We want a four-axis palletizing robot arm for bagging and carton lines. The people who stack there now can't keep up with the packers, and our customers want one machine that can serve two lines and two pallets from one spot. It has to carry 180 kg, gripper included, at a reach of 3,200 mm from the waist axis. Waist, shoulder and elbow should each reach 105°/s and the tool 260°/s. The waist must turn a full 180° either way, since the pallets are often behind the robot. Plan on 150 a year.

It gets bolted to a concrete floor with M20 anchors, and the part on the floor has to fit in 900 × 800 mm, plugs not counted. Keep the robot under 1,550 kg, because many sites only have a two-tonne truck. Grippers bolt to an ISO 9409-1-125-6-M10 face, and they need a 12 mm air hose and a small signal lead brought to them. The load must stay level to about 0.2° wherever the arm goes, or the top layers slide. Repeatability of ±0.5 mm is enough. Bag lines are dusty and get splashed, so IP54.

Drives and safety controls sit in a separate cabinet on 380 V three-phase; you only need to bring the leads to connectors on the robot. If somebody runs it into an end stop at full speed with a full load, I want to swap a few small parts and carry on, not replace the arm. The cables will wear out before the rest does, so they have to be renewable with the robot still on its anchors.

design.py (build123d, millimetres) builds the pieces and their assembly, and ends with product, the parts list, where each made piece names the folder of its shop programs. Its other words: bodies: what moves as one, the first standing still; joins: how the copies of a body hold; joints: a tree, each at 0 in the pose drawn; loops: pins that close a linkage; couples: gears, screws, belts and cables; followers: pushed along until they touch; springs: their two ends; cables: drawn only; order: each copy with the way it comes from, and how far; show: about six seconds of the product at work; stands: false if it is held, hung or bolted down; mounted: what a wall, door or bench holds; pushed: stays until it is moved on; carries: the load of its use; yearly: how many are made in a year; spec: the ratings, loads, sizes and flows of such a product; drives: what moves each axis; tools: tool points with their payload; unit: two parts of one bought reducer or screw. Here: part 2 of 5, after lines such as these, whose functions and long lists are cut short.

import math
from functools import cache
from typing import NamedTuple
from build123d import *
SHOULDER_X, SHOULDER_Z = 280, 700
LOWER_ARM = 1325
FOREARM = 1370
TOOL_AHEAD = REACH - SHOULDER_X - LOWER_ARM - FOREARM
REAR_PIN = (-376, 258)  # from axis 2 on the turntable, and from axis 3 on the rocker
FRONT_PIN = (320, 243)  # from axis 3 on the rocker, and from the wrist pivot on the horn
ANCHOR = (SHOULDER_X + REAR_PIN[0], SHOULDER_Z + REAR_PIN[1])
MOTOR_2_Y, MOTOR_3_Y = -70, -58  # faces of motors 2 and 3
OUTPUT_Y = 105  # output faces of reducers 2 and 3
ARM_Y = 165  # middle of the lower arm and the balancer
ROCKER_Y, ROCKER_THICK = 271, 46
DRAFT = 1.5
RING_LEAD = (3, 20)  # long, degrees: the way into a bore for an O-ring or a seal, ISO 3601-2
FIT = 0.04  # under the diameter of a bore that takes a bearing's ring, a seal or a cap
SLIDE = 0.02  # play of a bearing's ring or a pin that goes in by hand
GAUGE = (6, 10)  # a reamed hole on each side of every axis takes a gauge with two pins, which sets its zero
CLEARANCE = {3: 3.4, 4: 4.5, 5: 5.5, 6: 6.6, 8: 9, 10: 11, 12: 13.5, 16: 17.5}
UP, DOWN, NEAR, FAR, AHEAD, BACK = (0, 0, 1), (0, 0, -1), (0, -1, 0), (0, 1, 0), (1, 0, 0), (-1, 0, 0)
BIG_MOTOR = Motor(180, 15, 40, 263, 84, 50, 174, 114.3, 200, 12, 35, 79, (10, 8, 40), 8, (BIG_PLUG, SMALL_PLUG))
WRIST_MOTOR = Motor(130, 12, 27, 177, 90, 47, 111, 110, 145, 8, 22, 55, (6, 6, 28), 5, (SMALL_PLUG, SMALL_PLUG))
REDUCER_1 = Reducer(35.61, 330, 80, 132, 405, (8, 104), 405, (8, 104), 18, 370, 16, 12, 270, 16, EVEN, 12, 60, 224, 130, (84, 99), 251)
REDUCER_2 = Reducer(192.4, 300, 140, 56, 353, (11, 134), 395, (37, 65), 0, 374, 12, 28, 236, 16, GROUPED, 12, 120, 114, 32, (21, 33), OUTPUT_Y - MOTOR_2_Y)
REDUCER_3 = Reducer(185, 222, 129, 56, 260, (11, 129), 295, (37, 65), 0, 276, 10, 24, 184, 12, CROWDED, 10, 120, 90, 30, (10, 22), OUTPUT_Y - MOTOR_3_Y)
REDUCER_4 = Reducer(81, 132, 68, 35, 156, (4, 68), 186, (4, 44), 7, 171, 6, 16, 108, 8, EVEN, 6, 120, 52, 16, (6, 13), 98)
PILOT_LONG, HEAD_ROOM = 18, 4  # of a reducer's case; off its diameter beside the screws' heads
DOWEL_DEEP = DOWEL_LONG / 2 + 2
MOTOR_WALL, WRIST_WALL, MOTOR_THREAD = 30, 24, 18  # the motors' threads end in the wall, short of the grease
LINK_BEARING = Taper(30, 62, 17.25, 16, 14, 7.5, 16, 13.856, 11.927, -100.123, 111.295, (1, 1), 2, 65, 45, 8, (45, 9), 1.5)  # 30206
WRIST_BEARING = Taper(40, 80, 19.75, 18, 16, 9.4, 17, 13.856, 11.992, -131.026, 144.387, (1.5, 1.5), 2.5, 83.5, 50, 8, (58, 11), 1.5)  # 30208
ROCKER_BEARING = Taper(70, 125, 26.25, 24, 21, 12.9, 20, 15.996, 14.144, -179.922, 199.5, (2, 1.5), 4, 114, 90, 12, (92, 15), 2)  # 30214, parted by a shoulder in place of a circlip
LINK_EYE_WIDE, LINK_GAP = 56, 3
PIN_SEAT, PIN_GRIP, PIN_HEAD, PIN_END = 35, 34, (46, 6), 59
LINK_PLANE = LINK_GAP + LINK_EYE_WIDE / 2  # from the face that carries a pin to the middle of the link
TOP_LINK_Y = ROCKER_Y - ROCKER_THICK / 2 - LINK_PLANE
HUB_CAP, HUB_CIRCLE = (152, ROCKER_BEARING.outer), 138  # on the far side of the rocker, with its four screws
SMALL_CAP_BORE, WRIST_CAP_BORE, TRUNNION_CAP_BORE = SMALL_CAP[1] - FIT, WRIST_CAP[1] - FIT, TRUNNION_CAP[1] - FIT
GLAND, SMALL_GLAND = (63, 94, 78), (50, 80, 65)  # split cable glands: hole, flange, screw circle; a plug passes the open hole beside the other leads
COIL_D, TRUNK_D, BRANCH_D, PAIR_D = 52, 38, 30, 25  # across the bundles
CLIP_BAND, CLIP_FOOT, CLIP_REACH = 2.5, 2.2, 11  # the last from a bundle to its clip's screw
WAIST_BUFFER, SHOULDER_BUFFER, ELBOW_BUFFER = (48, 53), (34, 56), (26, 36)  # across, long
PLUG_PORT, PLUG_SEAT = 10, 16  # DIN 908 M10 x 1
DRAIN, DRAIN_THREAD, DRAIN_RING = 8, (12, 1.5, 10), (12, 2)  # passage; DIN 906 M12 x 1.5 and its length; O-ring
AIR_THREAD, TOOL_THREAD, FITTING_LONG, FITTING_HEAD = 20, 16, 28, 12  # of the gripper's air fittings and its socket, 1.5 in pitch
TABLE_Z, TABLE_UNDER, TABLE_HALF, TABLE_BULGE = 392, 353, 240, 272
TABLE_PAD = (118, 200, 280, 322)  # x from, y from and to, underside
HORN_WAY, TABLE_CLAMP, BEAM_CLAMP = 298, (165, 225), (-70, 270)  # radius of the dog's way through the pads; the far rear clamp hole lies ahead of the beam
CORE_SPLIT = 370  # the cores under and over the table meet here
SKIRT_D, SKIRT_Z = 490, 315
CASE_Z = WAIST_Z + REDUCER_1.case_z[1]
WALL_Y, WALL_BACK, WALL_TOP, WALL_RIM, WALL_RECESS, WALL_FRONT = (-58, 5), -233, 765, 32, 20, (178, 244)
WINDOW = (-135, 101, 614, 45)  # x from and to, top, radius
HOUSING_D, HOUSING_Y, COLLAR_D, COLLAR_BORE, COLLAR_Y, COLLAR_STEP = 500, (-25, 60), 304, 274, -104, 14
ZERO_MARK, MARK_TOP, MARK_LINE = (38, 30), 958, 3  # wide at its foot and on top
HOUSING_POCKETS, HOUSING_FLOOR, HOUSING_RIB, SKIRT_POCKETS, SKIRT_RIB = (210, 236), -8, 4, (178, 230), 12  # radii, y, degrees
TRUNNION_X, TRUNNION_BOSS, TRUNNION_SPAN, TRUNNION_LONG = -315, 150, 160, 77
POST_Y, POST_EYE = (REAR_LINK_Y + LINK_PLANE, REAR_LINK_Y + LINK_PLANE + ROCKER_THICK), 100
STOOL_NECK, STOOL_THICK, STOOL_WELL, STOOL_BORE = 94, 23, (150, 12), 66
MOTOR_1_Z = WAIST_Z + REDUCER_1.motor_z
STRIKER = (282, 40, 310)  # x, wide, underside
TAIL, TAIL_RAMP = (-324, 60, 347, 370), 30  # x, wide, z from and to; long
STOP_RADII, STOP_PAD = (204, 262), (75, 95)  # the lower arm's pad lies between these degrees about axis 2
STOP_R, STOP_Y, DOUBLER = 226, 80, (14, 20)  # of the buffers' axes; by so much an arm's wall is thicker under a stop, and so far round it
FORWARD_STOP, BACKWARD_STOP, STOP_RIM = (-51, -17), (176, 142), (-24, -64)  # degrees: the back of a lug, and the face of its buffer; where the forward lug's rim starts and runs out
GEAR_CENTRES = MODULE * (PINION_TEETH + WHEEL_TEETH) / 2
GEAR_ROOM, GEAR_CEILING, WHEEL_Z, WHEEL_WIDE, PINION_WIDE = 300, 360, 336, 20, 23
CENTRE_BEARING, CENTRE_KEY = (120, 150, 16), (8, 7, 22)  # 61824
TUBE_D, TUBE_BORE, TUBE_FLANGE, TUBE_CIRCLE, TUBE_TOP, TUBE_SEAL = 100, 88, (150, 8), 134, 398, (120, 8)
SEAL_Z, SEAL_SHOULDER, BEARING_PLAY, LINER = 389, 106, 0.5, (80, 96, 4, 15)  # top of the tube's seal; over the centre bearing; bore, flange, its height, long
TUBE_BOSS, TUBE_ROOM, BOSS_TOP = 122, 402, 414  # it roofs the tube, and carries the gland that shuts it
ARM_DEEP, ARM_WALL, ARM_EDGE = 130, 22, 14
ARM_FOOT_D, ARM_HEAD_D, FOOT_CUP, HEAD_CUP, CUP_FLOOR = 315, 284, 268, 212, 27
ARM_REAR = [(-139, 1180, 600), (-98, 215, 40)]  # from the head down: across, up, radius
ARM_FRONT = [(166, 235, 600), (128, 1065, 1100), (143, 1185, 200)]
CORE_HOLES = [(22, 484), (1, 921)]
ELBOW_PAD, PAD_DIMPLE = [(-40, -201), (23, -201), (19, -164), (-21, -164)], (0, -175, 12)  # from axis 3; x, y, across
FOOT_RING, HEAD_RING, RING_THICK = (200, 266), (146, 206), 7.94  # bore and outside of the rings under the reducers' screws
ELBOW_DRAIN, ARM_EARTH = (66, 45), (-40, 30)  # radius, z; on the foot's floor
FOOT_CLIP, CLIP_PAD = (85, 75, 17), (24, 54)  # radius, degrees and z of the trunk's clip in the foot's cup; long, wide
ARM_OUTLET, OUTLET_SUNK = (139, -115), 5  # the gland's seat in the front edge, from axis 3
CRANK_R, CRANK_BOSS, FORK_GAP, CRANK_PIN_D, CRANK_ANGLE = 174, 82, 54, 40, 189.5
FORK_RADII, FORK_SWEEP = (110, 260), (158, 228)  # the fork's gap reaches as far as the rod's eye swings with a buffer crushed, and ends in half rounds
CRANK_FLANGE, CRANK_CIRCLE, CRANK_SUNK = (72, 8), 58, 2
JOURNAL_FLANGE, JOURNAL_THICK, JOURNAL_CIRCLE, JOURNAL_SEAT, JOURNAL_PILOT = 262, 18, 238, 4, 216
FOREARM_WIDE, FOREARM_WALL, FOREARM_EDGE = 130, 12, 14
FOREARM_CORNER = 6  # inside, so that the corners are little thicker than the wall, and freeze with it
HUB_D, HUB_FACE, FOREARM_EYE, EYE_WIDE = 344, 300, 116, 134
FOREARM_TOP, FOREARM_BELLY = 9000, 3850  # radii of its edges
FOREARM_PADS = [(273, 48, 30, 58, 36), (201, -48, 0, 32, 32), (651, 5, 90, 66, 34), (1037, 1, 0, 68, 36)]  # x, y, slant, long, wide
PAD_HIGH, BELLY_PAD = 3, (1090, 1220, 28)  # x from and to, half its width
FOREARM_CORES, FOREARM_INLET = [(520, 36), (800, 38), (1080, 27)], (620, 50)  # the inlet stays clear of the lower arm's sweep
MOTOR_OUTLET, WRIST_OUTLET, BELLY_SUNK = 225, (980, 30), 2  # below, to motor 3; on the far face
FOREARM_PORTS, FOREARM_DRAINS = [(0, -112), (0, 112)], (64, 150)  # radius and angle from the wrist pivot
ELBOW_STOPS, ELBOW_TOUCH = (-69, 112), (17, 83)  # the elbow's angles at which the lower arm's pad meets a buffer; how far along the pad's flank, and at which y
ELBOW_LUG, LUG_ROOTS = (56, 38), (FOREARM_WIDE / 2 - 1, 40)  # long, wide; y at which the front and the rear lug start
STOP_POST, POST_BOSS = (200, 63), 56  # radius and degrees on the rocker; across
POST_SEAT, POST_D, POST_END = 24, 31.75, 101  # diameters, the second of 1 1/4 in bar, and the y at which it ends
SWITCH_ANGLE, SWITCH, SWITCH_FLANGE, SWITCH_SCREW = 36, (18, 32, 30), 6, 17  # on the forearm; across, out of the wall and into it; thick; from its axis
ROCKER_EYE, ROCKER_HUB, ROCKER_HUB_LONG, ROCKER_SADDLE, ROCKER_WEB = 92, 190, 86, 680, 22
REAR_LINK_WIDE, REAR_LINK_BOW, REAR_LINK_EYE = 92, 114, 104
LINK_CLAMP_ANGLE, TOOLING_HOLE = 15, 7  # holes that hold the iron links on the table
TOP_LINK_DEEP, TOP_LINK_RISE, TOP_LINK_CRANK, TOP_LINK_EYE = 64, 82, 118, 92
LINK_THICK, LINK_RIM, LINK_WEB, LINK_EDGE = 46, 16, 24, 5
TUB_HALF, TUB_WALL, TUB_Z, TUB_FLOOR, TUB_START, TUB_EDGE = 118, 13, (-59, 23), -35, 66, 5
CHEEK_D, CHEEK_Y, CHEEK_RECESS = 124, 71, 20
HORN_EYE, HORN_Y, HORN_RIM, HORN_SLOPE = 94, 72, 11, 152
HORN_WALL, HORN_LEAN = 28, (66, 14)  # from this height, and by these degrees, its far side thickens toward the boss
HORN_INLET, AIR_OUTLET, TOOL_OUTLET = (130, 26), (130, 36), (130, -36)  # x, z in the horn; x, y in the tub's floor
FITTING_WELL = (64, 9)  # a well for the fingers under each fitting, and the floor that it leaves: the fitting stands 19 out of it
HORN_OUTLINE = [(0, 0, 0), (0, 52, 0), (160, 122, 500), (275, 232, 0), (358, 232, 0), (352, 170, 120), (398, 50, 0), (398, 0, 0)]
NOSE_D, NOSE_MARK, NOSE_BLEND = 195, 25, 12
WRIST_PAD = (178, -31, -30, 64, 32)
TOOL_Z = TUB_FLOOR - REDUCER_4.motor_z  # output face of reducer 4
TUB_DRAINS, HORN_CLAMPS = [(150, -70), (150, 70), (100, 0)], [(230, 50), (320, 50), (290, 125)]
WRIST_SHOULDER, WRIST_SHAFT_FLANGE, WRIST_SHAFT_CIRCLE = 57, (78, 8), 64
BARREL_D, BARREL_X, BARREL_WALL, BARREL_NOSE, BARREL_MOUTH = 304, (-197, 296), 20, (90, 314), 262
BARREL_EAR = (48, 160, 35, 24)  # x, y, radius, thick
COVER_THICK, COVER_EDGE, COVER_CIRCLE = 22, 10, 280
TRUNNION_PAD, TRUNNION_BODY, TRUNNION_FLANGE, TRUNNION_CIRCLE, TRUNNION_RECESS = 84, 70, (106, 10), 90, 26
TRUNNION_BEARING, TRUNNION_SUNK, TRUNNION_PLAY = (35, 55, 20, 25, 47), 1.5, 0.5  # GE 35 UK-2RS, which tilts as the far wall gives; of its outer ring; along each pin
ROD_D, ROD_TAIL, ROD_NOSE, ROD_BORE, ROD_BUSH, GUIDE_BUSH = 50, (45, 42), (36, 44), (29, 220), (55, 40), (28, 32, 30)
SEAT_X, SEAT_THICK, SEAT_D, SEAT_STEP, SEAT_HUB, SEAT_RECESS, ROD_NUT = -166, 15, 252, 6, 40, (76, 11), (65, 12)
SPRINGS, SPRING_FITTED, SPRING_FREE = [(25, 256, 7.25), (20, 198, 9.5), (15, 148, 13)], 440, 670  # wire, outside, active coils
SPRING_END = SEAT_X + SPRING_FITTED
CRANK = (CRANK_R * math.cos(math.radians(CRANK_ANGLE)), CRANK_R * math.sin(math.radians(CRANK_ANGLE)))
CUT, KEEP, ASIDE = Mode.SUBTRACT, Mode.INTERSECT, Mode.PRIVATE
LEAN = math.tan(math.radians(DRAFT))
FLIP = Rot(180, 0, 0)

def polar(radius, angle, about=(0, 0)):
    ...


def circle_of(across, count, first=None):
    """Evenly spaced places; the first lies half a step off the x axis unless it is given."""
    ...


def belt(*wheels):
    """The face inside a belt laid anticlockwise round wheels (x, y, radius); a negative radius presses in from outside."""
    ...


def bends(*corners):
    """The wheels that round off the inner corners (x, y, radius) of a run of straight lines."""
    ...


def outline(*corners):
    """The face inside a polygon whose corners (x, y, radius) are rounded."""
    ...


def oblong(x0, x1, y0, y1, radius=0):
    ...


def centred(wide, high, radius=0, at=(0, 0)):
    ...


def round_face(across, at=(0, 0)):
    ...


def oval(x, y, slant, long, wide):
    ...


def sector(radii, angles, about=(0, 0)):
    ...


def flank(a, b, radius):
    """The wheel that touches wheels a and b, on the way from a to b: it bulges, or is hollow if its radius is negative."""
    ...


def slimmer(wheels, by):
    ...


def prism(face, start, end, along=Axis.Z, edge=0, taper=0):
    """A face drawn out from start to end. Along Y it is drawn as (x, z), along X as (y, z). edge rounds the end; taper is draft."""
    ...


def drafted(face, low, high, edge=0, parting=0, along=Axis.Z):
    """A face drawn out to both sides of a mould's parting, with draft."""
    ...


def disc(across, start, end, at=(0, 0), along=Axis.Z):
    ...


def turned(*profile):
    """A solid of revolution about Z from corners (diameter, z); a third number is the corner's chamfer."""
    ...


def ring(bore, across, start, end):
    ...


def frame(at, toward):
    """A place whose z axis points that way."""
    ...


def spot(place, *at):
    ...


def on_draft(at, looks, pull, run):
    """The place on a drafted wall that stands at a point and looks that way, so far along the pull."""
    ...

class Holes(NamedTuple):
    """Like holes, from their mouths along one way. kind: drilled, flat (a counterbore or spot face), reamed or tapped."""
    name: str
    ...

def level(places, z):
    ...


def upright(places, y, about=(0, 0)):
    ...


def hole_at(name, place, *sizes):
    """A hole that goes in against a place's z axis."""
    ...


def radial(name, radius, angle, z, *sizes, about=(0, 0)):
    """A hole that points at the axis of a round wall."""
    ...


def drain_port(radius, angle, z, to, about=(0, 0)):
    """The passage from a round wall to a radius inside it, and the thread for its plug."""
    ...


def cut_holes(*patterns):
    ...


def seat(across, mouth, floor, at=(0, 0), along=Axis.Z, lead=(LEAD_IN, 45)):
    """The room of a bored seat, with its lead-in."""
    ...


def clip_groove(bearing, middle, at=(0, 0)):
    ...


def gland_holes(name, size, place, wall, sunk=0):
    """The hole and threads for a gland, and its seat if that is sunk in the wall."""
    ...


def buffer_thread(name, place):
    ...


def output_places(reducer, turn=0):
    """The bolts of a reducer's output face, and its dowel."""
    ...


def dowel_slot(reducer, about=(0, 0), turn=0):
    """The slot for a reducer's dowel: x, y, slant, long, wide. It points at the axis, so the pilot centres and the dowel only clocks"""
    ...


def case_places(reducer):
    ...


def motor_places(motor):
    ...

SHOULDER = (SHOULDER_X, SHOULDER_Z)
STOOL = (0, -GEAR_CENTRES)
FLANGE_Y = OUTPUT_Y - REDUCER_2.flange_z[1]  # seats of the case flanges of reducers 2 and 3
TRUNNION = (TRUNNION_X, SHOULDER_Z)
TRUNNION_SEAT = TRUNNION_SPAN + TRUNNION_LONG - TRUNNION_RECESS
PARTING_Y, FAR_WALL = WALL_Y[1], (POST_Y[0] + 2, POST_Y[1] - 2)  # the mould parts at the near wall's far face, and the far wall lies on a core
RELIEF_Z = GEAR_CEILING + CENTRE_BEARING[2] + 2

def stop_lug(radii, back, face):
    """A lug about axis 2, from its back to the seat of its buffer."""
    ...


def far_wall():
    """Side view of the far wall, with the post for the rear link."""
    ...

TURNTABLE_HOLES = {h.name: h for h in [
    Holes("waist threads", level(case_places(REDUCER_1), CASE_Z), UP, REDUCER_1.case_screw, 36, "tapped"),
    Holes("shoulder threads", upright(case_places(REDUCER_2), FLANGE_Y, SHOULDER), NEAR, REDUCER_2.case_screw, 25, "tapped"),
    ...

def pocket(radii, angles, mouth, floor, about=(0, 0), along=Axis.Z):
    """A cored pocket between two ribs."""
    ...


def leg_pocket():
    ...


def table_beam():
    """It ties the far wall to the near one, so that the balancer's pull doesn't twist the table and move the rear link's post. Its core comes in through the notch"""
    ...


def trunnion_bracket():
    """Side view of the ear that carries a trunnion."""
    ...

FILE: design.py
@cache
def turntable_casting(stock=0):
    """It is moulded lying on its near side: the walls have draft along y, and the table, between its cores, along z."""
    pad_x, pad_y0, pad_y1, pad_z = TABLE_PAD
    window_x0, window_x1, window_top, window_r = WINDOW
    rim, side, foot = HOUSING_D / 2, TABLE_HALF - 2, TABLE_UNDER + 5
    axis_2 = frame((SHOULDER_X, 0, SHOULDER_Z), FAR)
    with BuildPart() as table:
        # table, with its corner pads and the skirt over reducer 1
        for sx, sy in ((-1, -1), (1, -1), (-1, 1), (1, 1)):
            add(drafted(oblong(*sorted((sx * pad_x, sx * TABLE_HALF)), *sorted((sy * pad_y0, sy * pad_y1)), 6), pad_z, TABLE_Z, 3, CORE_SPLIT))
        add(prism(round_face(2 * HORN_WAY + 2), pad_z - 1, TABLE_UNDER + 1, taper=DRAFT), mode=CUT)
        plan = outline((side, -pad_y0 - 40, 9), (side, pad_y1 - 10, 9), (40, pad_y1 - 10, 30), (40, FAR_WALL[1], 12), (-side, FAR_WALL[1], 12), (-side, -pad_y0 - 40, 9), (-pad_x, -pad_y0 - 44, 9), (0, -TABLE_BULGE - 16, 250), (pad_x, -pad_y0 - 44, 9))
        add(prism(plan, CORE_SPLIT, TABLE_Z, edge=8, taper=DRAFT))
        add(prism(plan, CORE_SPLIT, TABLE_UNDER, taper=DRAFT))
        add(prism(round_face(SKIRT_D), TABLE_UNDER, SKIRT_Z, taper=DRAFT))
        add(prism(round_face(SKIRT_D), TABLE_UNDER, CORE_SPLIT))
        add(prism(oblong(TAIL[0], 20 - TABLE_HALF, -TAIL[1] / 2, TAIL[1] / 2, 8), TAIL[3], TAIL[2], edge=3, taper=DRAFT))
        add(prism(outline((-TABLE_HALF - TAIL_RAMP, TAIL[3] - 1, 0), (12 - TABLE_HALF, TAIL[3] - 1, 0), (12 - TABLE_HALF, TABLE_Z - 1, 0), (-TABLE_HALF, TABLE_Z - 1, 0)), 2 - TAIL[1] / 2, TAIL[1] / 2 - 2, Axis.Y))
        add(prism(oblong(TABLE_HALF - 10, STRIKER[0], -STRIKER[1] / 2 - 1, STRIKER[1] / 2 + 1, 4), CORE_SPLIT, STRIKER[2], taper=DRAFT))
        add(prism(outline((TABLE_HALF - 10, TABLE_UNDER - 6, 0), (270, TABLE_UNDER - 6, 3), (270, 366, 5), (TABLE_HALF - 10, 366, 0)), 0, -70, Axis.Y))
        add(prism(oblong(SKIRT_D / 2 + 1, 262, STRIKER[2] - 1, TABLE_UNDER - 6), -STRIKER[1], 6 - STRIKER[1] / 2, Axis.Y), mode=CUT)  # for a rib that would stand in the dog's way
        # shoulder housing: a dished disc with the collar for motor 2, a ramp behind it and a gusset below
        add(turned((0, WALL_Y[0] + 8), (COLLAR_D + 44, WALL_Y[0] + 8), (HOUSING_D - 2, HOUSING_Y[0]), (HOUSING_D, PARTING_Y), (HOUSING_D - 3, HOUSING_Y[1]), (0, HOUSING_Y[1])).moved(axis_2))
        with BuildPart(mode=ASIDE) as collar:
            add(turned((0, COLLAR_Y), (COLLAR_D, COLLAR_Y), (COLLAR_D + 8, WALL_Y[0] - 12), (COLLAR_D + 36, WALL_Y[0] - 2), (COLLAR_D + 42, WALL_Y[0] + 24), (0, WALL_Y[0] + 24)))
            fillet([e for e in collar.edges().filter_by(GeomType.CIRCLE) if e.center().Z < WALL_Y[0]], 6)
        add(collar.part.moved(axis_2))
        hub = (*SHOULDER, rim - 2)
        add(prism(belt(hub, flank(hub, (-70, WALL_TOP - 4, 0), -190), (-70, WALL_TOP - 4, 0), (-70, window_top + 40, 0), (window_x1 + 20, window_top + 40, 0)), PARTING_Y, HOUSING_Y[0] + 1, Axis.Y, taper=DRAFT))
        add(drafted(belt(hub, (WALL_FRONT[0] - 40, 600, 0), (WALL_FRONT[0] - 40, foot, 0), (STRIKER[0] - 1, foot, 0), (STRIKER[0] - 1, 428, 0)), HOUSING_Y[0] + 1, HOUSING_Y[1] - 20, 0, PARTING_Y, Axis.Y))
        # near wall, with its panel and window
        with BuildPart(mode=ASIDE) as wall:
            add(prism(outline((WALL_BACK - 1, foot, 10), (WALL_FRONT[1], foot, 10), (WALL_FRONT[1], WALL_TOP + 1, 10), (WALL_BACK - 1, WALL_TOP + 1, 33)), PARTING_Y, WALL_Y[0], Axis.Y, 8, DRAFT))
            add(prism(outline((WALL_BACK + WALL_RIM, 300, 0), (WALL_FRONT[0], 300, 0), (WALL_FRONT[0], 580, 20), (122, 640, 120), (104, WALL_TOP - WALL_RIM, 26), (WALL_BACK + WALL_RIM, WALL_TOP - WALL_RIM, 36)), WALL_Y[0] - 1, WALL_Y[0] + WALL_RECESS, Axis.Y, 5, DRAFT), mode=CUT)
            add(prism(oblong(window_x0, window_x1, 300, window_top, window_r), WALL_Y[0] - 1, PARTING_Y + 1, Axis.Y, taper=DRAFT), mode=CUT)
        add(wall.part)
        add(prism(oblong(SHOULDER_X - rim, SHOULDER_X + rim, SHOULDER_Z - rim, SHOULDER_Z - 12), COLLAR_Y - 1, COLLAR_Y + COLLAR_STEP, Axis.Y, taper=DRAFT), mode=CUT)
        add(prism(outline((WALL_FRONT[0], foot, 12), (WALL_FRONT[1] + 1, foot, 12), (WALL_FRONT[1] + 1, 505, 50), (301, 556, 12), (WALL_FRONT[0], 600, 12)), HOUSING_Y[0] + 5, COLLAR_Y + COLLAR_STEP + 2, Axis.Y, 9, DRAFT))
        add(prism(round_face(COLLAR_BORE, SHOULDER), COLLAR_Y - 1, MOTOR_2_Y, Axis.Y, taper=DRAFT), mode=CUT)
        # zero mark with its line, and the lugs for the buffers
        mark, near = [(ZERO_MARK[0] / 2 + 1, SHOULDER_Z + rim - 7, 0), (ZERO_MARK[1] / 2, MARK_TOP, 3)], HOUSING_Y[0] + 10
        add(drafted(outline(*[(SHOULDER_X + way * x, z, r) for way in (1, -1) for x, z, r in mark[::way]]), near, HOUSING_Y[1], 0, PARTING_Y, Axis.Y))
        add(prism(outline((SHOULDER_X - MARK_LINE, near - MARK_LINE / 2, 0), (SHOULDER_X + MARK_LINE, near - MARK_LINE / 2, 0), (SHOULDER_X, near + MARK_LINE / 2, 0)), SHOULDER_Z + rim + 1, MARK_TOP + 1), mode=CUT)
        for angles, outside in ((FORWARD_STOP, rim + 6), (BACKWARD_STOP, rim + 3)):
            add(prism(stop_lug((STOP_RADII[0] + 1, outside), *angles), PARTING_Y, STOP_Y + 17, Axis.Y, taper=DRAFT))
        inner, (start, end) = HOUSING_POCKETS[1] + 3, STOP_RIM
        corners = [(*polar(r, a, SHOULDER), 0) for r, a in ((STOP_RADII[1], start), (inner, start), (inner, end), (rim - 3, end))]
        add(prism(belt(*corners[:2], (*SHOULDER, -inner), *corners[2:], (*SHOULDER, STOP_RADII[1])), PARTING_Y, HOUSING_Y[1] - 1, Axis.Y, taper=DRAFT))
        # far wall with the post for the rear link, and the beam between the walls
        add(prism(far_wall(), *FAR_WALL, Axis.Y, taper=DRAFT))
        add(prism(outline((WALL_BACK + WALL_RIM, TABLE_Z + 45, 20), (-25, TABLE_Z + 45, 20), (ANCHOR[0] + 32, WALL_TOP - WALL_RIM, 20), (WALL_BACK + WALL_RIM, WALL_TOP - WALL_RIM, 20)), POST_Y[1], POST_Y[1] - WALL_RECESS, Axis.Y, 5, DRAFT), mode=CUT)
        add(drafted(round_face(POST_EYE + 1, ANCHOR), POST_Y[0] - stock, POST_Y[1] + stock, 0, FAR_WALL[0], Axis.Y))
        add(table_beam())
        # brackets and bosses of the trunnions
        add(prism(trunnion_bracket(), PARTING_Y, WALL_Y[0] + 10, Axis.Y, taper=DRAFT))
        add(prism(trunnion_bracket(), FAR_WALL[0], FAR_WALL[1] - 1, Axis.Y, taper=DRAFT))
        add(prism(round_face(TRUNNION_BOSS, TRUNNION), PARTING_Y, ARM_Y - TRUNNION_SPAN - TRUNNION_LONG - stock, Axis.Y, taper=DRAFT))
        add(drafted(round_face(TRUNNION_BOSS, TRUNNION), ARM_Y + TRUNNION_SPAN, ARM_Y + TRUNNION_SPAN + TRUNNION_LONG + stock, 0, FAR_WALL[0], Axis.Y))
        add(prism(round_face(TUBE_BOSS), TABLE_Z - 1, BOSS_TOP, edge=4, taper=DRAFT))
        # stool of motor 1, in its well
        add(prism(centred(STOOL_WELL[0], 130, 20, STOOL), TABLE_Z + 1, TABLE_Z - STOOL_WELL[1], edge=5, taper=DRAFT), mode=CUT)
        under = MOTOR_1_Z - STOOL_THICK
        add(turned((0, GEAR_CEILING), (STOOL_NECK + 12, GEAR_CEILING), (STOOL_NECK + 12, TABLE_Z - STOOL_WELL[1] - 1), (STOOL_NECK, TABLE_Z - 4), (STOOL_NECK, under), (0, under)).moved(Pos(*STOOL)))
        add(prism(centred(BIG_MOTOR.frame + 2, BIG_MOTOR.frame + 2, 6, STOOL), under, MOTOR_1_Z + stock, taper=DRAFT))
        # pockets that keep the walls even
        for first, last, count in ((STOP_RIM[0] + 3, BACKWARD_STOP[1] + 5, 4), (BACKWARD_STOP[0] + 3, FORWARD_STOP[0] + 357, 3)):
            step = (last - first + HOUSING_RIB) / count
            for k in range(count):
                add(pocket(HOUSING_POCKETS, (first + k * step, first + (k + 1) * step - HOUSING_RIB), HOUSING_Y[1] + 1, HOUSING_FLOOR, SHOULDER, Axis.Y), mode=CUT)
        add(leg_pocket(), mode=CUT)
        for middle in range(-60, 300, 30):
            radii = SKIRT_POCKETS if middle != 270 else (GEAR_CENTRES + STOOL_BORE / 2 + 14, SKIRT_POCKETS[1])
            add(pocket(radii, (middle - 15 + SKIRT_RIB / 2, middle + 15 - SKIRT_RIB / 2), SKIRT_Z - 1, GEAR_CEILING + 4), mode=CUT)
        # gear rooms
        add(turned((0, SKIRT_Z - 1), (GEAR_ROOM + 2, SKIRT_Z - 1), (GEAR_ROOM, GEAR_CEILING, 3), (0, GEAR_CEILING)), mode=CUT)
        add(disc(STOOL_BORE, WHEEL_Z - 5, MOTOR_1_Z + 10, STOOL), mode=CUT)
        floor, step = MOTOR_2_Y + MOTOR_WALL, OUTPUT_Y - REDUCER_2.case_z[1] - 4
        add(turned((0, floor), (REDUCER_2.carrier + 8, floor, 3), (REDUCER_2.carrier + 9, step), (REDUCER_2.case - 5, step, 2), (REDUCER_2.case - 2, HOUSING_Y[1] + 1), (0, HOUSING_Y[1] + 1)).moved(axis_2), mode=CUT)
    return table.part


def make_turntable():
    with BuildPart() as table:
        add(turntable_casting())
        add(seat(REDUCER_1.case, SKIRT_Z, CASE_Z), mode=CUT)
        add(seat(CENTRE_BEARING[1] + SLIDE, GEAR_CEILING, GEAR_CEILING + CENTRE_BEARING[2] + BEARING_PLAY), mode=CUT)
        add(disc(CENTRE_BEARING[1] - 10, GEAR_CEILING, RELIEF_Z), mode=CUT)
        add(seat(TUBE_SEAL[0], RELIEF_Z, SEAL_Z, lead=RING_LEAD), mode=CUT)
        add(disc(SEAL_SHOULDER, GEAR_CEILING, TUBE_ROOM), mode=CUT)
        add(disc(GLAND[0], GEAR_CEILING, BOSS_TOP + 1), mode=CUT)
        add(seat(BIG_MOTOR.spigot, MOTOR_1_Z, MOTOR_1_Z - 5, STOOL), mode=CUT)
        add(disc(REDUCER_2.flange + 6, FLANGE_Y, HOUSING_Y[1] + 1, SHOULDER, Axis.Y), mode=CUT)
        add(seat(REDUCER_2.case, FLANGE_Y, FLANGE_Y - PILOT_LONG - 2, SHOULDER, Axis.Y, RING_LEAD), mode=CUT)
        add(disc(BIG_MOTOR.spigot, MOTOR_2_Y - 1, 0, SHOULDER, Axis.Y), mode=CUT)
        for way in (-1, 1):
            add(seat(TRUNNION_CAP_BORE, ARM_Y + way * (TRUNNION_SPAN + TRUNNION_LONG), ARM_Y + way * TRUNNION_SEAT, TRUNNION, Axis.Y), mode=CUT)
            add(seat(TRUNNION_BODY, ARM_Y + way * TRUNNION_SEAT, ARM_Y + way * (TRUNNION_SPAN - 1), TRUNNION, Axis.Y), mode=CUT)
        add(seat(SMALL_CAP_BORE, POST_Y[1], POST_Y[0] + PIN_GRIP, ANCHOR, Axis.Y), mode=CUT)
        add(seat(PIN_SEAT, POST_Y[0] + PIN_GRIP, POST_Y[0] - 1, ANCHOR, Axis.Y), mode=CUT)
        cut_holes(*TURNTABLE_HOLES.values())
    return table.part


# ================================================================ lower arm; the arms, links and balancer are drawn with z toward the near side
ARM_HEAD = (0, LOWER_ARM)
ARM_SEAT = ARM_Y - OUTPUT_Y
CUP_SEAT = ARM_SEAT - CUP_FLOOR
JOURNAL_Z = JOURNAL_SEAT - ARM_DEEP / 2
FOOT_TURN = CRANK_ANGLE - 240  # the crank lies in a gap between the groups of bolts
CRANK_SEAT = CRANK_SUNK - ARM_DEEP / 2
CRANK_SCREWS = circle_of(CRANK_CIRCLE, 2, CRANK_ANGLE + 90)
FOOT_PORTS = [polar(70, a) for a in (165, 345)]
ARM_GLAND = frame((ARM_OUTLET[0], LOWER_ARM + ARM_OUTLET[1], 0), AHEAD)
CLIP_SEAT = Rot(0, 0, FOOT_CLIP[1] - 90) * Pos(0, FOOT_CLIP[0], FOOT_CLIP[2]) * Rot(0, 180, 0)
ARM_INSIDE, ELBOW_PAD_TOP = ARM_DEEP / 2 - ARM_WALL, ARM_Y - FOREARM_WIDE / 2 - 5


def shifted(places, by):
    return [(x + by[0], y + by[1]) for x, y in places]


def arm_joint_holes(name, reducer, about, turn):
    return Holes(name + " bolt holes", level(shifted(output_places(reducer, turn)[0], about), ARM_SEAT), DOWN, CLEARANCE[reducer.screw], CUP_FLOOR + 4)


ARM_SLOTS = {"foot": dowel_slot(REDUCER_2, turn=FOOT_TURN), "head": dowel_slot(REDUCER_3, ARM_HEAD)}

LOWER_ARM_HOLES = {h.name: h for h in [
    arm_joint_holes("foot", REDUCER_2, (0, 0), FOOT_TURN),
    arm_joint_holes("head", REDUCER_3, ARM_HEAD, 0),
    Holes("drain hole", [(ELBOW_DRAIN[0], LOWER_ARM, ARM_SEAT)], DOWN, DRAIN, ARM_SEAT - ELBOW_DRAIN[1]),
    *drain_port(ARM_HEAD_D / 2 - ELBOW_DRAIN[1] * LEAN, 0, ELBOW_DRAIN[1], ELBOW_DRAIN[0] - 2, ARM_HEAD),
    hole_at("clip thread", CLIP_SEAT * Pos(TRUNK_D / 2 + CLIP_REACH, 0, 0), 6, 12, "tapped"),
    Holes("earth thread", [(*ARM_EARTH, CUP_SEAT - 2)], UP, 6, 9, "tapped"),
    radial("shoulder gauge hole", STOP_RADII[1], 90, ARM_Y - STOP_Y, GAUGE[0], GAUGE[1] + 1, "reamed"),
    radial("elbow gauge hole", -ELBOW_PAD[0][1], 270, ARM_Y - STOP_Y - 5, GAUGE[0], GAUGE[1] + 1, "reamed", about=ARM_HEAD),
    Holes("journal threads", level(shifted(circle_of(JOURNAL_CIRCLE, 8), ARM_HEAD), JOURNAL_Z), UP, 10, 26, "tapped"),
    Holes("crank pin seat", [(*CRANK, -ARM_DEEP / 2)], UP, CRANK_FLANGE[0] + 2, CRANK_SUNK, "flat"),
    Holes("crank pin threads", level(shifted(CRANK_SCREWS, CRANK), CRANK_SEAT), UP, 6, 15, "tapped"),
    Holes("port seats", level(FOOT_PORTS, CUP_SEAT - 2), UP, PLUG_SEAT + 4, 2, "flat"),
    Holes("grease ports", level(FOOT_PORTS, CUP_SEAT), UP, PLUG_PORT, CUP_FLOOR + 2, "tapped", 1),
    *gland_holes("outlet", GLAND, ARM_GLAND, 2 * ARM_WALL + OUTLET_SUNK, OUTLET_SUNK),
]}


@cache
def lower_arm_body():
    foot, head, crank = (0, 0, ARM_FOOT_D / 2), (*ARM_HEAD, ARM_HEAD_D / 2), (*CRANK, CRANK_BOSS / 2)
    front = bends((foot[2], 0), *ARM_FRONT, (head[2], LOWER_ARM))
    rear = bends((-head[2], LOWER_ARM), *ARM_REAR, (CRANK[0] - crank[2], CRANK[1] + 40))
    near, pad = ARM_DEEP / 2, sector(STOP_RADII, STOP_PAD)
    with BuildPart() as arm:
        add(drafted(belt(foot, *front, head, *rear, crank), -near, near, ARM_EDGE))
        add(prism(round_face(ARM_FOOT_D - 4), near - ARM_EDGE, near, taper=DRAFT))  # the lip round the reducer's seat
        add(prism(pad.fillet_2d(5, pad.vertices()), near - 1, ARM_Y - STOP_Y + 17, edge=3, taper=DRAFT))
        add(prism(outline(*[(x, y + LOWER_ARM, 5) for x, y in ELBOW_PAD]), near - 1, ELBOW_PAD_TOP, edge=3, taper=DRAFT))
        add(turned((0, -2), (PAD_DIMPLE[2] / 2, -2), (1.25 * PAD_DIMPLE[2], 1), (0, 1)).moved(Pos(PAD_DIMPLE[0], LOWER_ARM + PAD_DIMPLE[1], ELBOW_PAD_TOP)), mode=CUT)
    return arm.part


@cache
def lower_arm_room():
    """The hollow shaft, the cups over the bolts, the clip's pad and the fork for the balancer's rod"""
    inner, far = ARM_INSIDE, -ARM_DEEP / 2 - 25
    (front_low, front_neck, _), (rear_high, rear_low) = ARM_FRONT, ARM_REAR
    foot, head = (0, 0, -FOOT_CUP / 2 - ARM_WALL), (*ARM_HEAD, -HEAD_CUP / 2 - ARM_WALL)

    def corner(x, cup, way):
        return x, cup[1] + way * math.sqrt((10 - cup[2]) ** 2 - x**2), 10

    waist = bends((front_low[0] - ARM_WALL, 100), (front_low[0] - ARM_WALL, front_low[1], 200), (front_neck[0] - ARM_WALL + 3, front_neck[1], 600), (front_neck[0] - ARM_WALL + 14, LOWER_ARM - 90))
    shaft = belt(corner(rear_low[0] + ARM_WALL + 6, foot, 1), foot, corner(front_low[0] - ARM_WALL - 14, foot, 1), *waist,
                 corner(front_neck[0] - ARM_WALL + 2, head, -1), head, corner(rear_high[0] + ARM_WALL + 9, head, -1))
    with BuildPart() as room:
        add(drafted(shaft, -inner, inner, 10))
        add(prism(offset(sector(STOP_RADII, STOP_PAD), DOUBLER[1], mode=ASIDE).face(), inner + 1, inner - DOUBLER[0], taper=5), mode=CUT)
        for across, at in ((FOOT_CUP + 8, (0, 0)), (HEAD_CUP + 1, ARM_HEAD)):
            add(prism(round_face(across, at), -ARM_DEEP / 2, CUP_SEAT - 2, edge=2, taper=0.5))
            add(prism(round_face(across, at), -ARM_DEEP / 2, far, taper=3))
        with BuildPart(mode=ASIDE) as pad:  # it stays inside the foot ring's bore
            add(prism(centred(*CLIP_PAD[::-1], 6, (TRUNK_D / 2 - 4, 0)), FOOT_CLIP[2] - CUP_SEAT, 0, taper=5).moved(CLIP_SEAT))
            add(prism(round_face(FOOT_RING[0] - 3), CUP_SEAT, FOOT_CLIP[2] - 1, taper=DRAFT), mode=KEEP)
        add(pad.part, mode=CUT)
        add(prism(centred(120, 60, 12, (35, -4)), 96, 30 - foot[2], Axis.Y))
        add(prism(centred(110, 52, 12, (0, -4)), LOWER_ARM + head[2] - 20, LOWER_ARM - 60, Axis.Y))
        add(prism(sector(FORK_RADII, FORK_SWEEP), -FORK_GAP / 2, FORK_GAP / 2))
        for angle in FORK_SWEEP:
            add(disc(FORK_GAP, *FORK_RADII, along=Axis.X).moved(Rot(0, 0, angle)))
    return room.part


def make_lower_arm():
    near = ARM_DEEP / 2
    with BuildPart() as arm:
        add(lower_arm_body())
        add(lower_arm_room(), mode=CUT)
        add(seat(REDUCER_2.carrier, near, ARM_SEAT), mode=CUT)
        add(seat(REDUCER_3.carrier, near, ARM_SEAT, ARM_HEAD), mode=CUT)
        for slot in ARM_SLOTS.values():
            add(prism(oval(*slot), ARM_SEAT + 1, ARM_SEAT - DOWEL_DEEP), mode=CUT)
        for (bore, across), at in ((FOOT_RING, (0, 0)), (HEAD_RING, ARM_HEAD)):
            add(ring(bore - 1, across + 1, CUP_SEAT - 3, CUP_SEAT).moved(Pos(*at)), mode=CUT)
        add(disc(JOURNAL_FLANGE + 4, -near - 1, JOURNAL_Z, ARM_HEAD), mode=CUT)
        add(seat(JOURNAL_PILOT, JOURNAL_Z, JOURNAL_Z + 10, ARM_HEAD), mode=CUT)
        for at in CORE_HOLES:
            add(seat(SMALL_CAP_BORE, near, near - ARM_WALL - 1, at), mode=CUT)
        add(disc(CRANK_PIN_D, -near - 1, near + 1, CRANK), mode=CUT)
        cut_holes(*LOWER_ARM_HOLES.values())
    return arm.part


# ================================================================ forearm
HUB, EYE = (0, 0, HUB_D / 2), (FOREARM, 0, FOREARM_EYE / 2)
FOREARM_WHEELS = [HUB, flank(HUB, EYE, -FOREARM_BELLY), EYE, flank(EYE, HUB, FOREARM_TOP)]
WRIST_CLIP = WRIST_SHOULDER - WRIST_BEARING.wide - WRIST_BEARING.clip / 2
FOREARM_INSIDE = FOREARM_WIDE / 2 - FOREARM_WALL
ON_SWITCH_SEAT = Pos(*polar(STOP_POST[0], SWITCH_ANGLE), -FOREARM_WIDE / 2) * FLIP


def elbow_seat(start, end, elbow, way):
    """Where a buffer stands on the forearm, with x toward the flank of the lower arm's pad that it meets at that angle."""
    along = math.degrees(math.atan2(end[1] - start[1], end[0] - start[0]))
    toward = along + way * 90
    return Rot(0, 0, -elbow) * Pos(*polar(-ELBOW_BUFFER[1], toward, polar(ELBOW_TOUCH[0], along, start))) * Rot(0, 0, toward)


ELBOW_SEATS = [elbow_seat(ELBOW_PAD[2], ELBOW_PAD[1], ELBOW_STOPS[0], -1), elbow_seat(ELBOW_PAD[3], ELBOW_PAD[0], ELBOW_STOPS[1], 1)]
ELBOW_BUFFERS = [place * on_draft((0, 0, -root), AHEAD, DOWN, ELBOW_TOUCH[1] - root) for place, root in zip(ELBOW_SEATS, LUG_ROOTS)]


def elbow_lug(k, wider=0):
    """Plan of the lug behind a buffer."""
    long, wide = ELBOW_LUG
    return oblong(-long - wider, wider, -wide / 2 - wider, wide / 2 + wider, 4 + wider).moved(ELBOW_SEATS[k])


def on_flank(wheel, x):
    """The place on the forearm's belly or back at x, and the way into the metal there."""
    cx, cy, r = wheel
    rise = math.sqrt(r * r - (x - cx) ** 2)
    return (x, cy + rise, 0), ((cx - x) / r, -rise / r, 0)


BELLY_OUTLET, BELLY_WAY = on_flank(FOREARM_WHEELS[1], MOTOR_OUTLET)
FOREARM_GLANDS = [*[frame((*at, -FOREARM_WIDE / 2), DOWN) for at in (FOREARM_INLET, WRIST_OUTLET)], Plane(BELLY_OUTLET, x_dir=UP, z_dir=-Vector(BELLY_WAY)).offset(-BELLY_SUNK).location]
FOREARM_HOLES = {h.name: h for h in [
    Holes("reducer threads", level(case_places(REDUCER_3), -FLANGE_Y), UP, REDUCER_3.case_screw, 25, "tapped"),
    Holes("motor threads", level(motor_places(BIG_MOTOR), -MOTOR_3_Y), DOWN, BIG_MOTOR.screw, MOTOR_THREAD, "tapped"),
    *gland_holes("inlet", GLAND, FOREARM_GLANDS[0], FOREARM_WALL + 2),
    *gland_holes("wrist outlet", SMALL_GLAND, FOREARM_GLANDS[1], FOREARM_WALL + 2),
    *gland_holes("motor outlet", SMALL_GLAND, FOREARM_GLANDS[2], FOREARM_WALL + 5, BELLY_SUNK),
    radial("gauge hole", HUB_D / 2, 270, 0, *GAUGE, "reamed"),
    Holes("grease ports", level(FOREARM_PORTS, -MOTOR_3_Y), DOWN, PLUG_PORT, MOTOR_WALL + 2, "tapped", 1),
    *[Holes(side + " drain holes", level([polar(FOREARM_DRAINS[0], a * FOREARM_DRAINS[1], EYE) for a in (-1, 1)], way * FOREARM_WIDE / 2), (0, 0, -way), TOOLING_HOLE, FOREARM_WALL + 6) for side, way in (("near", 1), ("far", -1))],
    *map(buffer_thread, ("front", "rear"), ELBOW_BUFFERS),
    hole_at("switch hole", ON_SWITCH_SEAT, SWITCH[0] + 1, FOREARM_WALL + 2),
    Holes("switch threads", [spot(ON_SWITCH_SEAT, *at) for at in circle_of(2 * SWITCH_SCREW, 2, 0)], UP, 5, FOREARM_WALL + 3, "tapped"),
]}


@cache
def forearm_body(stock=0):
    near = FOREARM_WIDE / 2
    with BuildPart() as arm:
        add(drafted(belt(*FOREARM_WHEELS), -near, near, FOREARM_EDGE))
        for pad in FOREARM_PADS:
            add(prism(oval(*pad), near - 1, near + PAD_HIGH, edge=1.5))
        (x0, y0, _), (x1, y1, _) = (on_flank(FOREARM_WHEELS[1], x)[0] for x in BELLY_PAD[:2])
        add(drafted(outline((x0, y0 + 5, 0), (x0, y0 - PAD_HIGH, 2), (x1, y1 - PAD_HIGH, 2), (x1, y1 + 5, 0)), -BELLY_PAD[2], BELLY_PAD[2]))
        add(drafted(round_face(FOREARM_EYE - 12, EYE[:2]), -EYE_WIDE / 2 - stock, EYE_WIDE / 2 + stock))
        for k, root in enumerate(LUG_ROOTS):
            add(prism(elbow_lug(k), -root, -ELBOW_TOUCH[1] - ELBOW_BUFFER[0] / 2 - 1, taper=DRAFT))
    return arm.part


@cache
def forearm_room():
    """The hollow beam, and the gear room in the hub"""
    inner = FOREARM_INSIDE
    with BuildPart() as room:
        add(drafted(belt(*slimmer(FOREARM_WHEELS, FOREARM_WALL)), -inner, inner, FOREARM_CORNER))
        add(prism(elbow_lug(0, DOUBLER[1]), -inner - 1, DOUBLER[0] - inner, taper=5), mode=CUT)
        add(disc(HUB_D - 4, -FOREARM_WIDE, FOREARM_WIDE), mode=CUT)
        add(disc(FOREARM_EYE + 4, -FOREARM_WIDE, FOREARM_WIDE, EYE[:2]), mode=CUT)
        add(prism(round_face(REDUCER_3.case - 5), -FOREARM_WIDE / 2 - 1, -MOTOR_3_Y - MOTOR_WALL, edge=3))
    return room.part


def make_forearm():
    near = FOREARM_WIDE / 2
    with BuildPart() as arm:
        add(forearm_body())
        add(forearm_room(), mode=CUT)
        add(disc(HUB_FACE, -MOTOR_3_Y, near + 1), mode=CUT)
        add(disc(BIG_MOTOR.spigot, 0, near), mode=CUT)
        add(disc(REDUCER_3.flange + 5, -near - 1, -FLANGE_Y), mode=CUT)
        add(seat(REDUCER_3.case, -FLANGE_Y, PILOT_LONG + 2 - FLANGE_Y, lead=RING_LEAD), mode=CUT)
        for at in FOREARM_CORES:
            add(seat(SMALL_CAP_BORE, -near, FOREARM_WALL + 1 - near, at), mode=CUT)
        for way in (-1, 1):
            add(seat(WRIST_BEARING.outer - FIT, way * EYE_WIDE / 2, 0, EYE[:2]), mode=CUT)
            add(clip_groove(WRIST_BEARING, way * WRIST_CLIP, EYE[:2]), mode=CUT)
        cut_holes(*FOREARM_HOLES.values())
    return arm.part


# ================================================================ rocker and links
ROCKER_FAR = ROCKER_THICK / 2 - ROCKER_HUB_LONG
ROCKER_CLIP = ROCKER_THICK / 2 - ROCKER_BEARING.seal - 2 - ROCKER_BEARING.wide - ROCKER_BEARING.clip / 2
ROCKER_HOLES = [Holes("tooling holes", level([(-110, 130), (165, 158)], ROCKER_THICK / 2 - 2), DOWN, TOOLING_HOLE, ROCKER_THICK)]
HUB_THREADS = Holes("cap threads", level(circle_of(HUB_CIRCLE, 4), ROCKER_FAR), UP, 4, 8, "tapped")
POST_AT = polar(*STOP_POST)
POST_HOLE = Holes("post's seat", level([POST_AT], ROCKER_THICK / 2), DOWN, POST_SEAT, ROCKER_THICK + 2, "reamed")


@cache
def rocker_body(stock=0):
    rear, front, hub = (*REAR_PIN, ROCKER_EYE / 2 - 1), (*FRONT_PIN, ROCKER_EYE / 2 - 1), (0, 0, ROCKER_HUB / 2 - 1)
    saddle = flank(front, rear, -ROCKER_SADDLE)
    hollows = [(*polar(hub[2] + 90, a), -90) for a in (188, -8)]
    half = ROCKER_THICK / 2
    with BuildPart() as rocker:
        add(drafted(belt(hub, hollows[1], front, saddle, rear, hollows[0]), 2 - half, half - 2, LINK_EDGE))
        add(prism(outline((-300, 205, 8), (-95, 80, 12), (0, 125, 60), (90, 80, 12), (255, 200, 8), (0, 160, 520)), -half, half - 2 - ROCKER_WEB, edge=4, taper=5), mode=CUT)
        add(drafted(round_face(ROCKER_HUB), ROCKER_FAR - stock, half + stock))
        for at in (REAR_PIN, FRONT_PIN):
            add(drafted(round_face(ROCKER_EYE, at), -half - stock, half + stock))
        # boss of the stop post
        add(drafted(round_face(POST_BOSS, POST_AT), -half, half + stock))
    return rocker.part


def make_rocker():
    half = ROCKER_THICK / 2
    with BuildPart() as rocker:
        add(rocker_body())
        for mouth, way in ((half, 1), (ROCKER_FAR, -1)):
            add(seat(ROCKER_BEARING.outer - FIT, mouth, ROCKER_CLIP + way * ROCKER_BEARING.clip / 2), mode=CUT)
        add(disc(ROCKER_BEARING.groove, ROCKER_FAR, half), mode=CUT)
        for at, way in ((REAR_PIN, 1), (FRONT_PIN, -1)):
            add(seat(SMALL_CAP_BORE, way * half, way * (PIN_GRIP - half), at), mode=CUT)
            add(seat(PIN_SEAT, way * (PIN_GRIP - half), -way * (half + 1), at), mode=CUT)
        cut_holes(*ROCKER_HOLES, HUB_THREADS, POST_HOLE)
    return rocker.part


def link_body(bar, channel, eye, long, stock):
    """A bar with a channel in its far side and an eye at each end."""
    half = LINK_THICK / 2
    with BuildPart() as link:
        add(drafted(bar, -half, half, LINK_EDGE))
        add(prism(channel, -half - 1, half - LINK_WEB, edge=4, taper=5), mode=CUT)
        for x in (0, long):
            add(drafted(round_face(eye, (x, 0)), -LINK_EYE_WIDE / 2 - stock, LINK_EYE_WIDE / 2 + stock))
    return link.part


def bore_eyes(long):
    for x in (0, long):
        for way in (-1, 1):
            add(seat(LINK_BEARING.outer - FIT, way * LINK_EYE_WIDE / 2, 0, (x, 0)), mode=CUT)
        add(clip_groove(LINK_BEARING, 0, (x, 0)), mode=CUT)


BOW_R = (LOWER_ARM**2 / 4 + REAR_LINK_BOW**2) / (2 * REAR_LINK_BOW)
BOW_CENTRE = (LOWER_ARM / 2, REAR_LINK_BOW - BOW_R)
BOW_ANGLE = math.degrees(math.asin(LOWER_ARM / 2 / BOW_R))
REAR_LINK_HOLES = Holes("tooling holes", level([polar(BOW_R, 90 + way * LINK_CLAMP_ANGLE, BOW_CENTRE) for way in (-1, 1)], LINK_THICK / 2), DOWN, TOOLING_HOLE, LINK_WEB + 3)


@cache
def rear_link_body(stock=0):
    def bowed(wide, angle):
        ends = [(*polar(BOW_R, 90 + way * angle, BOW_CENTRE), wide / 2) for way in (1, -1)]
        return belt(ends[0], (*BOW_CENTRE, wide / 2 - BOW_R), ends[1], (*BOW_CENTRE, BOW_R + wide / 2))

    return link_body(bowed(REAR_LINK_WIDE, BOW_ANGLE), bowed(REAR_LINK_WIDE - 2 * LINK_RIM, BOW_ANGLE - 3), REAR_LINK_EYE, LOWER_ARM, stock)


def make_rear_link():
    with BuildPart() as link:
        add(rear_link_body())
        bore_eyes(LOWER_ARM)
        cut_holes(REAR_LINK_HOLES)
    return link.part


@cache
def top_link_body(stock=0):
    under = TOP_LINK_RISE - TOP_LINK_DEEP
    half = [(TOP_LINK_CRANK, TOP_LINK_RISE, 20), (-8, TOP_LINK_EYE / 2 - 4, 8), (-8, -30, 8), (28, -30, 8), (56, -3, 40), (TOP_LINK_CRANK + 10, under, 20)]
    bar = outline(*half, *[(FOREARM - x, y, r) for x, y, r in half[::-1]])
    channel = oblong(TOP_LINK_CRANK + 20, FOREARM - TOP_LINK_CRANK - 20, under + LINK_RIM - 2, TOP_LINK_RISE - LINK_RIM + 2, 12)
    return link_body(bar, channel, TOP_LINK_EYE, FOREARM, stock)


def make_top_link():
    with BuildPart() as link:
        add(top_link_body())
        bore_eyes(FOREARM)
    return link.part


# ================================================================ wrist housing
TOOL_AXIS = (TOOL_AHEAD, 0)
NOSE_Z = TOOL_Z + REDUCER_4.flange_z[1]
HORN_FACE = TOP_LINK_Y - LINK_PLANE
CHEEK_SEAT = TUB_HALF - CHEEK_RECESS
WRIST_PORT = (TOOL_AHEAD - WRIST_MOTOR.frame / 2 - 9, 0)
TUB_DRAFT = round(TUB_HALF * LEAN)  # by so much the tub is higher and deeper in the mould's parting, at y = 0
FLOOR_THICK = TUB_FLOOR - TUB_Z[0] + TUB_DRAFT
HORN_GLAND = frame((HORN_INLET[0], TUB_HALF - 1, HORN_INLET[1]), FAR)
WRIST_HOLES = {h.name: h for h in [
    Holes("reducer threads", level(shifted(case_places(REDUCER_4), TOOL_AXIS), NOSE_Z), UP, REDUCER_4.case_screw, 15, "tapped"),
    Holes("motor threads", level(shifted(motor_places(WRIST_MOTOR), TOOL_AXIS), TUB_FLOOR), DOWN, WRIST_MOTOR.screw, 16, "tapped"),
    Holes("grease port", level([WRIST_PORT], TUB_FLOOR), DOWN, PLUG_PORT, WRIST_WALL + 2, "tapped", 1),
    Holes("drain holes", level(TUB_DRAINS, TUB_FLOOR), DOWN, TOOLING_HOLE, FLOOR_THICK + 1),
    Holes("fitting wells", level([AIR_OUTLET, TOOL_OUTLET], TUB_FLOOR - FLOOR_THICK), UP, FITTING_WELL[0], FLOOR_THICK - FITTING_WELL[1], "flat"),
    *[Holes(name + " thread", level([at], TUB_FLOOR), DOWN, d, FITTING_WELL[1] + 3, "tapped", 1.5) for name, at, d in (("air", AIR_OUTLET, AIR_THREAD), ("tool", TOOL_OUTLET, TOOL_THREAD))],
    *gland_holes("inlet", SMALL_GLAND, HORN_GLAND, HORN_WALL),
    radial("gauge hole", NOSE_D / 2, 90, NOSE_Z + 14, *GAUGE, "reamed", about=TOOL_AXIS),
    Holes("tooling holes", upright(HORN_CLAMPS, TUB_HALF + 15), NEAR, TOOLING_HOLE, HORN_WALL + 23),
    Holes("shaft threads", upright(circle_of(WRIST_SHAFT_CIRCLE, 4), -CHEEK_SEAT), FAR, 6, 15, "tapped"),
]}


def tub_plan(half, start):
    return belt((*TOOL_AXIS, half), (start, half, 0), (start, -half, 0))


@cache
def wrist_body(stock=0):
    """The outside of tub, horn, cheeks and nose, with draft along y."""
    under, top, (knee, lean), plan = TUB_Z[0] - TUB_DRAFT, TUB_Z[1] + TUB_DRAFT, HORN_LEAN, tub_plan(TUB_HALF - 1, -CHEEK_D)
    with BuildPart() as wrist:
        add(drafted(belt((0, 0, -under), (TOOL_AHEAD + 130, under, 0), (TOOL_AHEAD + 130, top, 0), (125, top + 110, -110)), -TUB_HALF, TUB_HALF, along=Axis.Y))
        add(prism(plan, under - 1, knee), mode=KEEP)
        fillet([e for e in wrist.edges() if plan.outer_wire().distance_to(Vector((e @ 0.5).X, (e @ 0.5).Y)) < 0.01 and (e.length > top - under or abs((e % 0.5).Z) < 0.9)], TUB_EDGE)
        with BuildPart(mode=ASIDE) as horn:
            add(prism(plan, under, knee))
            extrude(plan.moved(Pos(0, 0, knee)), FRONT_PIN[1], dir=(0, *polar(1, 90 - lean)))
            add(drafted(outline(*HORN_OUTLINE), 0, HORN_FACE, 0, HORN_Y, Axis.Y), mode=KEEP)
        add(horn.part)
        for way in (-1, 1):
            add(prism(round_face(CHEEK_D + 2), way * CHEEK_Y, way * (TUB_HALF + stock), Axis.Y, taper=DRAFT))
        add(drafted(round_face(HORN_EYE + 1, FRONT_PIN), HORN_Y - stock, HORN_FACE + stock, 0, HORN_Y + 2, Axis.Y))
        add(prism(oval(*WRIST_PAD), 2 - TUB_HALF, 1 - TUB_HALF - PAD_HIGH, Axis.Y, edge=1.5))
        # nose over reducer 4, with its zero mark
        root, rim = TUB_Z[0] + 0.5, NOSE_D / 2 + NOSE_BLEND + 1
        revolve(outline((0, root + 2, 0), (0, NOSE_Z - stock, 0), (NOSE_D / 2, NOSE_Z - stock, 0), (NOSE_D / 2, root, NOSE_BLEND), (rim, root, 0), (rim, root + 2, 0)).moved(Pos(*TOOL_AXIS) * Plane.XZ.location), Axis((*TOOL_AXIS, 0), UP))
        add(prism(oblong(TOOL_AHEAD - NOSE_MARK / 2, TOOL_AHEAD + NOSE_MARK / 2, NOSE_Z - stock - 0.3, TUB_Z[0] + 2), 3 - NOSE_D / 2, -NOSE_D / 2 - 5, Axis.Y, taper=DRAFT))
    return wrist.part


@cache
def wrist_casting(stock=0):
    inner, (under, top) = TUB_HALF - TUB_WALL, TUB_Z
    with BuildPart() as wrist:
        add(wrist_body(stock))
        with BuildPart(mode=ASIDE) as room:
            add(prism(oblong(TUB_START + 8, TOOL_AHEAD + 130, -inner, TUB_HALF - HORN_WALL), top, TUB_FLOOR))
            add(prism(outline((TUB_START + 8, 0, 0), (TUB_START + 8, 84 - HORN_RIM, 6), (165, 122 - HORN_RIM, 400), (250, 194, 10), (341, 194, 10), (340, 168, 60), (386, 30, 0), (386, 0, 0)), 0, TUB_HALF - HORN_WALL, Axis.Y))
            add(prism(oblong(TUB_START + 8, TOOL_AHEAD + 130, top - 1, FRONT_PIN[1] + 20), -inner, CHEEK_Y + 3, Axis.Y))
            add(prism(tub_plan(inner, 0), under, FRONT_PIN[1] + 30), mode=KEEP)
            add(prism(outline((-6, top + 4, 0), (CHEEK_Y + 3, HORN_SLOPE, 0), (CHEEK_Y + 3, FRONT_PIN[1], 0), (-6, FRONT_PIN[1], 0)), FRONT_PIN[0], TOOL_AHEAD + 130, Axis.X))
            add(prism(outline((-CHEEK_D, under - 9, 0), (TUB_START, under - 9, 0), (TUB_START, TUB_FLOOR, 0), (TUB_START + 10, TUB_FLOOR + 4, 0), (TUB_START + 10, HORN_SLOPE, 0), (-CHEEK_D, HORN_SLOPE, 0)), -CHEEK_Y - 3, CHEEK_Y + 3, Axis.Y))
            add(disc(CHEEK_D + 2, CHEEK_Y, TUB_HALF, along=Axis.Y), mode=CUT)
            add(disc(CHEEK_D + 2, -CHEEK_Y, -TUB_HALF, along=Axis.Y), mode=CUT)
            add(disc(HORN_EYE + 2, HORN_Y - stock, HORN_FACE, FRONT_PIN, Axis.Y), mode=CUT)
        add(room.part, mode=CUT)
        add(prism(round_face(REDUCER_4.case - 4, TOOL_AXIS), NOSE_Z - stock - 1, TUB_FLOOR - WRIST_WALL, edge=2), mode=CUT)
    return wrist.part

def make_wrist_housing():
    with BuildPart() as wrist:
        add(wrist_casting())
        add(disc(NOSE_D + 14, NOSE_Z - 1, NOSE_Z, TOOL_AXIS), mode=CUT)
        add(seat(REDUCER_4.case, NOSE_Z, NOSE_Z + PILOT_LONG + 2, TOOL_AXIS, lead=RING_LEAD), mode=CUT)
        add(disc(WRIST_MOTOR.spigot, NOSE_Z, TUB_FLOOR + 1, TOOL_AXIS), mode=CUT)
        for way in (-1, 1):
            add(seat(WRIST_CAP_BORE, way * TUB_HALF, way * CHEEK_SEAT, along=Axis.Y), mode=CUT)
            add(seat(WRIST_BEARING.land, way * CHEEK_SEAT, way * (CHEEK_Y - 1), along=Axis.Y), mode=CUT)
        add(seat(SMALL_CAP_BORE, HORN_Y, HORN_FACE - PIN_GRIP, FRONT_PIN, Axis.Y), mode=CUT)
        add(seat(PIN_SEAT, HORN_FACE - PIN_GRIP, HORN_FACE + 1, FRONT_PIN, Axis.Y), mode=CUT)
        cut_holes(*WRIST_HOLES.values())
    return wrist.part


# ================================================================ balancer barrel
LYING = Rot(0, 90, 0)  # lays a turned piece along the balancer's axis
TRUNNION_FACE = TRUNNION_SPAN - 2
TRUNNION_FLOOR, TRUNNION_RELIEF = TRUNNION_FACE - TRUNNION_SUNK - TRUNNION_BEARING[2], TRUNNION_BEARING[1] - 9  # the shoulder under a bearing, and its bore
BARREL_HOLES = [Holes("cover threads", [(BARREL_X[0], y, z) for y, z in circle_of(COVER_CIRCLE, 8)], AHEAD, 8, 18, "tapped")]
NOSE_START = BARREL_NOSE[1] - ROD_BUSH[1] - 14


@cache
def barrel_body(stock=0):
    rear, front = BARREL_X
    x, y, radius, thick = BARREL_EAR
    with BuildPart() as barrel:
        with BuildPart(mode=ASIDE) as shell:
            add(turned((0, rear - stock), (BARREL_D, rear - stock), (BARREL_D, front), (BARREL_NOSE[0] + 10, front + 8), (BARREL_NOSE[0] - stock, BARREL_NOSE[1] + stock), (0, BARREL_NOSE[1] + stock)))
            fillet([e for e in shell.edges().filter_by(GeomType.CIRCLE) if abs(e.center().Z - front) < 1], 6)
        add(shell.part.moved(LYING))
        ear, base = (x, y, radius), BARREL_D / 2 - 1
        reach = math.sqrt((radius + 20) ** 2 - (base + 20 - y) ** 2)
        add(drafted(belt(ear, (x - reach, base + 20, -20), (x - reach - 8, base - 4, 4), (x + reach + 8, base - 4, 4), (x + reach, base + 20, -20)), -thick / 2, thick / 2, 2))
        add(drafted(round_face(TRUNNION_PAD + 8), -TRUNNION_FACE - stock, TRUNNION_FACE + stock))
    return barrel.part


@cache
def barrel_room():
    """The spring chamber"""
    rear, bore = BARREL_X[0], BARREL_D - 2 * BARREL_WALL
    steps = [(SPRINGS[k][1] + 6 - 2 * n, SPRING_END + (k - 1 + n) * SEAT_STEP) for k in (1, 2) for n in (0, 1)]
    with BuildPart() as room:
        add(turned((0, rear - 40), (BARREL_MOUTH - 6, rear - 40), (BARREL_MOUTH - 6, rear + 30), (bore, rear + 55), (bore, SPRING_END - 3), (bore - 6, SPRING_END), *steps, (BARREL_NOSE[0] - 4, steps[-1][1]), (BARREL_NOSE[0] - 12, NOSE_START), (0, NOSE_START)).moved(LYING))
    return room.part
